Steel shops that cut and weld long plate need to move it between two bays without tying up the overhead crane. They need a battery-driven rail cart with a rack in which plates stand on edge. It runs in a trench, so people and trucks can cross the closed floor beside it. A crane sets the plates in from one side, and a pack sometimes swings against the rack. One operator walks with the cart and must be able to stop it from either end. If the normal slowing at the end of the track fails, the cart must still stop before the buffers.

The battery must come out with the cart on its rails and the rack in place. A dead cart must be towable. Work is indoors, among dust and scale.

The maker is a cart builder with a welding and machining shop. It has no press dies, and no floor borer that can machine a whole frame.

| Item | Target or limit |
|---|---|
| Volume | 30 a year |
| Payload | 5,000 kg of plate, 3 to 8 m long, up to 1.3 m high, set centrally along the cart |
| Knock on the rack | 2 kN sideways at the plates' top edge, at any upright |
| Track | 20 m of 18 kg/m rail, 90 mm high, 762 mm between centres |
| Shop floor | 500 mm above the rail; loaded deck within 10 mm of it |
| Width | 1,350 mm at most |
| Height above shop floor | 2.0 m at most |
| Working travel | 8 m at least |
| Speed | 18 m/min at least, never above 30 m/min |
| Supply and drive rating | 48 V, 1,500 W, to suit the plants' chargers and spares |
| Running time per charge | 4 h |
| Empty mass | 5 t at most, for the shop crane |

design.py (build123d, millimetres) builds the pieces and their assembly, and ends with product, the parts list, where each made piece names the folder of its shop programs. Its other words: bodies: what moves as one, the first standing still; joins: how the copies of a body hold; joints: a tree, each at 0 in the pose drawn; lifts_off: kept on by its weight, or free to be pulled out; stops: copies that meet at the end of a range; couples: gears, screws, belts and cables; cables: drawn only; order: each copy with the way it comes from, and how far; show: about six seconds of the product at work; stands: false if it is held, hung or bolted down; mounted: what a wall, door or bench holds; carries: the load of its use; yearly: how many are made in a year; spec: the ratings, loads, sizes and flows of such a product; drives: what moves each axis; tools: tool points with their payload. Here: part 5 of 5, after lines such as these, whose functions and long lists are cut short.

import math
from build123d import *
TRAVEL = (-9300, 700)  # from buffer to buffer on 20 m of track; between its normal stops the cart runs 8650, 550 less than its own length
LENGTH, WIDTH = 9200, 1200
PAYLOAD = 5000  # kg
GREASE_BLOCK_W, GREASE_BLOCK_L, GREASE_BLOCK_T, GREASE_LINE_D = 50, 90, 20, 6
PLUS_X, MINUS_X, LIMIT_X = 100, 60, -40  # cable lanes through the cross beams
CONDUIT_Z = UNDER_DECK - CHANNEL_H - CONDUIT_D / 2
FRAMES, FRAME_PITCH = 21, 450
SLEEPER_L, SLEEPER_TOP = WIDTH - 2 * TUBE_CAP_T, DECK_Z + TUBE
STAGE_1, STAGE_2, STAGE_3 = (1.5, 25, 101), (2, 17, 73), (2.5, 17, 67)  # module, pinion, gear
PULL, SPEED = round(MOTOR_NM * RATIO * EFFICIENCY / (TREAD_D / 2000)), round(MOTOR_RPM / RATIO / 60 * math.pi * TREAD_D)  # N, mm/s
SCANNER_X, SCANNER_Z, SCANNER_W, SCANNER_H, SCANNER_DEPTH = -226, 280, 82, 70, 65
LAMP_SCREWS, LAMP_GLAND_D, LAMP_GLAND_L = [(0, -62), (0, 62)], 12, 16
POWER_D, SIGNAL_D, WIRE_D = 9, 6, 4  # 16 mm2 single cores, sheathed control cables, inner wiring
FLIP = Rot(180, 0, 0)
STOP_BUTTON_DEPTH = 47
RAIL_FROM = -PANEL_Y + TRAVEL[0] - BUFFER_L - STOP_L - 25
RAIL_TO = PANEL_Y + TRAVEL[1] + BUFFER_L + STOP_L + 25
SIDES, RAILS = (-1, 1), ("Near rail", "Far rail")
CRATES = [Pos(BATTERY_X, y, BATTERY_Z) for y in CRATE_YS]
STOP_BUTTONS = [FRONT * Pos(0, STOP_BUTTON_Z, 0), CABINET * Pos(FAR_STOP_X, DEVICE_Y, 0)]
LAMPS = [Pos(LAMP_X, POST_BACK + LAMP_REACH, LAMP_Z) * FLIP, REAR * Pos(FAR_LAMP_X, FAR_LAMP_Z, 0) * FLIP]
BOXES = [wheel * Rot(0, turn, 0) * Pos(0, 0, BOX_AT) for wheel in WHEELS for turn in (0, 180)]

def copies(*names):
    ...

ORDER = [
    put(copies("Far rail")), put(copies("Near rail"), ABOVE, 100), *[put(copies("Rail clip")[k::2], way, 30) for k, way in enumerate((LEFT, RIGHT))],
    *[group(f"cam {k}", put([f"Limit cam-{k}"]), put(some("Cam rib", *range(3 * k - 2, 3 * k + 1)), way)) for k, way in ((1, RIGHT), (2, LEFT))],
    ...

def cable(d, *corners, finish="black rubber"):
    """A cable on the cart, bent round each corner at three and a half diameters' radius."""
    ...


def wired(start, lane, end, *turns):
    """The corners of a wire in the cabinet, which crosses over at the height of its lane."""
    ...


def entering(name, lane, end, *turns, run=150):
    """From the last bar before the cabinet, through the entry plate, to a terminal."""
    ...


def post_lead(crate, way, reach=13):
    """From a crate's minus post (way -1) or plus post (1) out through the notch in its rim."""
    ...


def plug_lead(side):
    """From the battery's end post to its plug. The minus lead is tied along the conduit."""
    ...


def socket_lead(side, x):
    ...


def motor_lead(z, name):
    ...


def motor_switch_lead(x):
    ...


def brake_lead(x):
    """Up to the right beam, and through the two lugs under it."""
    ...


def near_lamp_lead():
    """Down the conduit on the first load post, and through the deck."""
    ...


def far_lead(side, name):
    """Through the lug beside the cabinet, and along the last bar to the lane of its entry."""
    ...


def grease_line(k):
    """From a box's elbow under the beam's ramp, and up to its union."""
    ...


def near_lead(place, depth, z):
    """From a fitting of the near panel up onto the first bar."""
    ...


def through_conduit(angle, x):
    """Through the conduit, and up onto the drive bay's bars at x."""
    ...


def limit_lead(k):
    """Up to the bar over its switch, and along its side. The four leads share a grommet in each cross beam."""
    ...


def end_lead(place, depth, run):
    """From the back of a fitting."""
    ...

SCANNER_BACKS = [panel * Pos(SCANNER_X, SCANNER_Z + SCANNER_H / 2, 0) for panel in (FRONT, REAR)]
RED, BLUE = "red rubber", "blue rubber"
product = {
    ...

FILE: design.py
    "couples": [
        {"follows": "left idler", "drive": "travel", "friction": True, "between": ["Wheel-1", "Far rail-1"]},
        {"follows": "right idler", "drive": "travel", "friction": True, "between": ["Wheel-2", "Far rail-2"]},
        {"follows": "driven axle", "drive": "travel", "friction": True, "between": ["Wheel-4", "Far rail-2"]},
        {"follows": "third shaft", "drive": "driven axle", "ratio": -STAGE_3[2] / STAGE_3[1], "between": ["Third shaft-1", "Output gear-1"]},
        {"follows": "second shaft", "drive": "third shaft", "ratio": -STAGE_2[2] / STAGE_2[1], "between": ["Second shaft-1", "Second gear-1"]},
        {"follows": "rotor", "drive": "second shaft", "ratio": -STAGE_1[2] / STAGE_1[1], "between": ["Motor pinion-1", "First gear-1"]},
    ],
    "drives": [{"joint": "travel", "by": ["Motor frame-1", "Motor armature-1"], "rated": PULL, "peak": 2 * PULL, "speed": SPEED, "brake": True}],
    "tools": [{"on": f"Sleeper-{FRAMES // 2 + 1}", "at": [100, 0, SLEEPER_TOP], "payload_kg": PAYLOAD}],
    "carries": [{"on": copies("Sleeper"), "newtons": round(9.81 * PAYLOAD)}],
    # 48 V, 38 A rated and 76 A peak, on 16 mm2: the four crates in series, terminal fuse, connector, main fuse, isolator, contactor, motor controller, motor;
    # back by the minus lead. The controller's limit is set to 76 A, and falls to 38 A after 60 s.
    # 48 V, 30 A, on 16 mm2: charging socket to the main fuse and to minus. Its pilot contact opens the stop circuit while a charger is plugged in.
    # 48 V, 5 A: isolator, control fuse, the controller's key input, and the converter's two-pole plug, from which both leads loop on to the charge gauge.
    # No pole is bonded to the frame.
    # 24 V, 5 A: converter to the relay board, which feeds the contactor's coil (0.4 A), the brake (1.25 A), both lamps, the scanners, the receiver and the safety relay.
    # Stop circuit: two channels of the safety relay, which finds a short between them and a contact that stays closed. Each passes its own contact of both
    # stop buttons, of the remote or of the handset that takes its place, and of a force-guided guard relay for each end. The guard relays of an end drop at
    # its final limit or its scanner's inner field (300 deep). The charger's pilot and the motor's thermal switch lie in the safety relay's supply.
    # Its outputs take away the controller's enable and the current of contactor and brake, whatever is commanded and whatever the controller does.
    # Start: the isolator wakes the controller by its key input, and it precharges itself. The station's start key resets the safety relay through the contactor's
    # mirror contact. The controller finds both commands off and closes the contactor, which stays in between moves. At a command it sounds the lamps for 2 s,
    # opens the brake, and drives once the brake's contact reports it open. That contact is fed with 7 mA at most, so no fault of its cable can hold the brake open.
    # Way back: at an end whose guard relays have dropped, the start key also sets a relay that bridges them and bars that direction. It falls once the end is clear.
    # Each limit switch, in series with its scanner's outer field (700 deep), takes the command of its own direction away, and the controller ramps down.
    # Each cable to the relay board holds as many cores as its header has poles, and ends in that header's plug. Cable ties are left out
    "cables": [
        *[cable(POWER_D, *post_lead(k, 1), *post_lead(k + 1, -1)[::-1]) for k in range(len(CRATES) - 1)],
        cable(POWER_D, *plug_lead(1), finish=RED),
        cable(POWER_D, *plug_lead(-1)),
        cable(POWER_D, *socket_lead(1, PLUS_X), *entering("plus", 75, "fuse in"), finish=RED),
        cable(POWER_D, *wired("fuse out", 128, "Isolator a"), finish=RED),
        cable(POWER_D, *wired("Isolator b", 128, "line"), finish=RED),
        cable(POWER_D, *wired("load", 135, "B+"), finish=RED),
        cable(POWER_D, *socket_lead(-1, MINUS_X), *entering("minus", 100, "B-", (-140, 50))),
        cable(POWER_D, *motor_lead(18, "motor 1"), *entering("motor 1", 100, "M1")),
        cable(POWER_D, *motor_lead(-18, "motor 2"), *entering("motor 2", 100, "M2")),
        cable(POWER_D, *wired("Charging socket b", 110, "fuse out"), finish=RED),
        cable(POWER_D, *wired("Charging socket a", 125, "B-")),
        cable(WIRE_D, *wired("line", 95, "control in"), finish=RED),
        cable(WIRE_D, *wired("control out", 58, "48 V"), finish=RED),
        cable(WIRE_D, *wired("control out", 100, "key"), finish=RED),
        cable(WIRE_D, *wired("48 V", 185, "B-", (0, -100), (-100, -100))),
        cable(WIRE_D, *wired("48 V", 114, "Charge gauge a"), finish=RED),
        cable(WIRE_D, *wired("48 V", 100, "Charge gauge b")),
        cable(WIRE_D, *wired("24 V", 85, "plug supply"), finish=BLUE),
        cable(WIRE_D, *wired("plug coil", 78, "coil"), finish=BLUE),
        cable(SIGNAL_D, *wired("plug control", 88, "control"), finish=BLUE),
        cable(SIGNAL_D, *wired("plug receiver", 66, "commands", (0, -38), (-85, -38)), finish=BLUE),
        cable(SIGNAL_D, *wired("plug handset", 130, "Handset socket back"), finish=BLUE),
        cable(SIGNAL_D, *wired("plug channels", 165, "channels"), finish=BLUE),
        cable(SIGNAL_D, *wired("plug outputs", 145, "outputs"), finish=BLUE),
        cable(WIRE_D, *wired("plug charger", 150, "Charging socket back"), finish=BLUE),
        cable(WIRE_D, *wired("plug far stop", 145, "far button"), finish=BLUE),
        cable(WIRE_D, *wired("aerial", 58, "Aerial back", (-68, 10), (-68, 105), (150, 105))),
        cable(SIGNAL_D, *brake_lead(200), *entering("brake", 130, "plug brake")),
        cable(SIGNAL_D, *motor_switch_lead(182), *entering("motor switch", 110, "plug motor switch")),
        cable(SIGNAL_D, *end_lead(LAMPS[1] * FLIP, LAMP_GLAND_L, 50), *far_lead(-1, "far lamp"), *entering("far lamp", 170, "plug far lamp", run=40)),
        cable(SIGNAL_D, *end_lead(SCANNER_BACKS[1], SCANNER_DEPTH, 40), *far_lead(1, "far scanner"), *entering("far scanner", 160, "plug far scanner", run=40)),
        cable(SIGNAL_D, *near_lamp_lead(), *through_conduit(20, -238), *entering("near lamp", 125, "plug near lamp")),
        cable(SIGNAL_D, *near_lead(STOP_BUTTONS[0], STOP_BUTTON_DEPTH, CONDUIT_Z - 6), *through_conduit(260, -256), *entering("near stop", 70, "plug near stop", (200, 75), (200, -15))),
        cable(SIGNAL_D, *near_lead(SCANNER_BACKS[0], SCANNER_DEPTH, CONDUIT_Z), *through_conduit(140, -274), *entering("near scanner", 50, "plug near scanner", (200, 75), (200, -60))),
        cable(SIGNAL_D, *limit_lead(0), *entering("near limit", 115, "plug near limit")),
        cable(SIGNAL_D, *limit_lead(1), *entering("far limit", 110, "plug far limit")),
        cable(SIGNAL_D, *limit_lead(2), *entering("near final", 140, "plug near final")),
        cable(SIGNAL_D, *limit_lead(3), *entering("far final", 135, "plug far final")),
        *[cable(GREASE_LINE_D, *grease_line(k), finish="zinc steel") for k in range(len(BOXES))],  # steel grease lines 6 x 1, bent by hand at fitting
    ],
    "order": ORDER,
    "show": [
        {"light": True, "seconds": 0.5},
        {"move": {"travel": TRAVEL[0] / 2 - 400}, "seconds": 3.5},
        {"move": {"travel": 0}, "seconds": 3.5},
        {"move": {"near stop": 5}, "seconds": 0.3},
    ],
    "stands": False,
    "mounted": copies(*RAILS, "Rail clip"),  # anchored to the floor of the trench
    "spec": {"size": [RAIL_TO - RAIL_FROM, WIDTH, None], "grams": 5060e3, "volts": 48, "watts": 1500, "run_hours": 4},
}
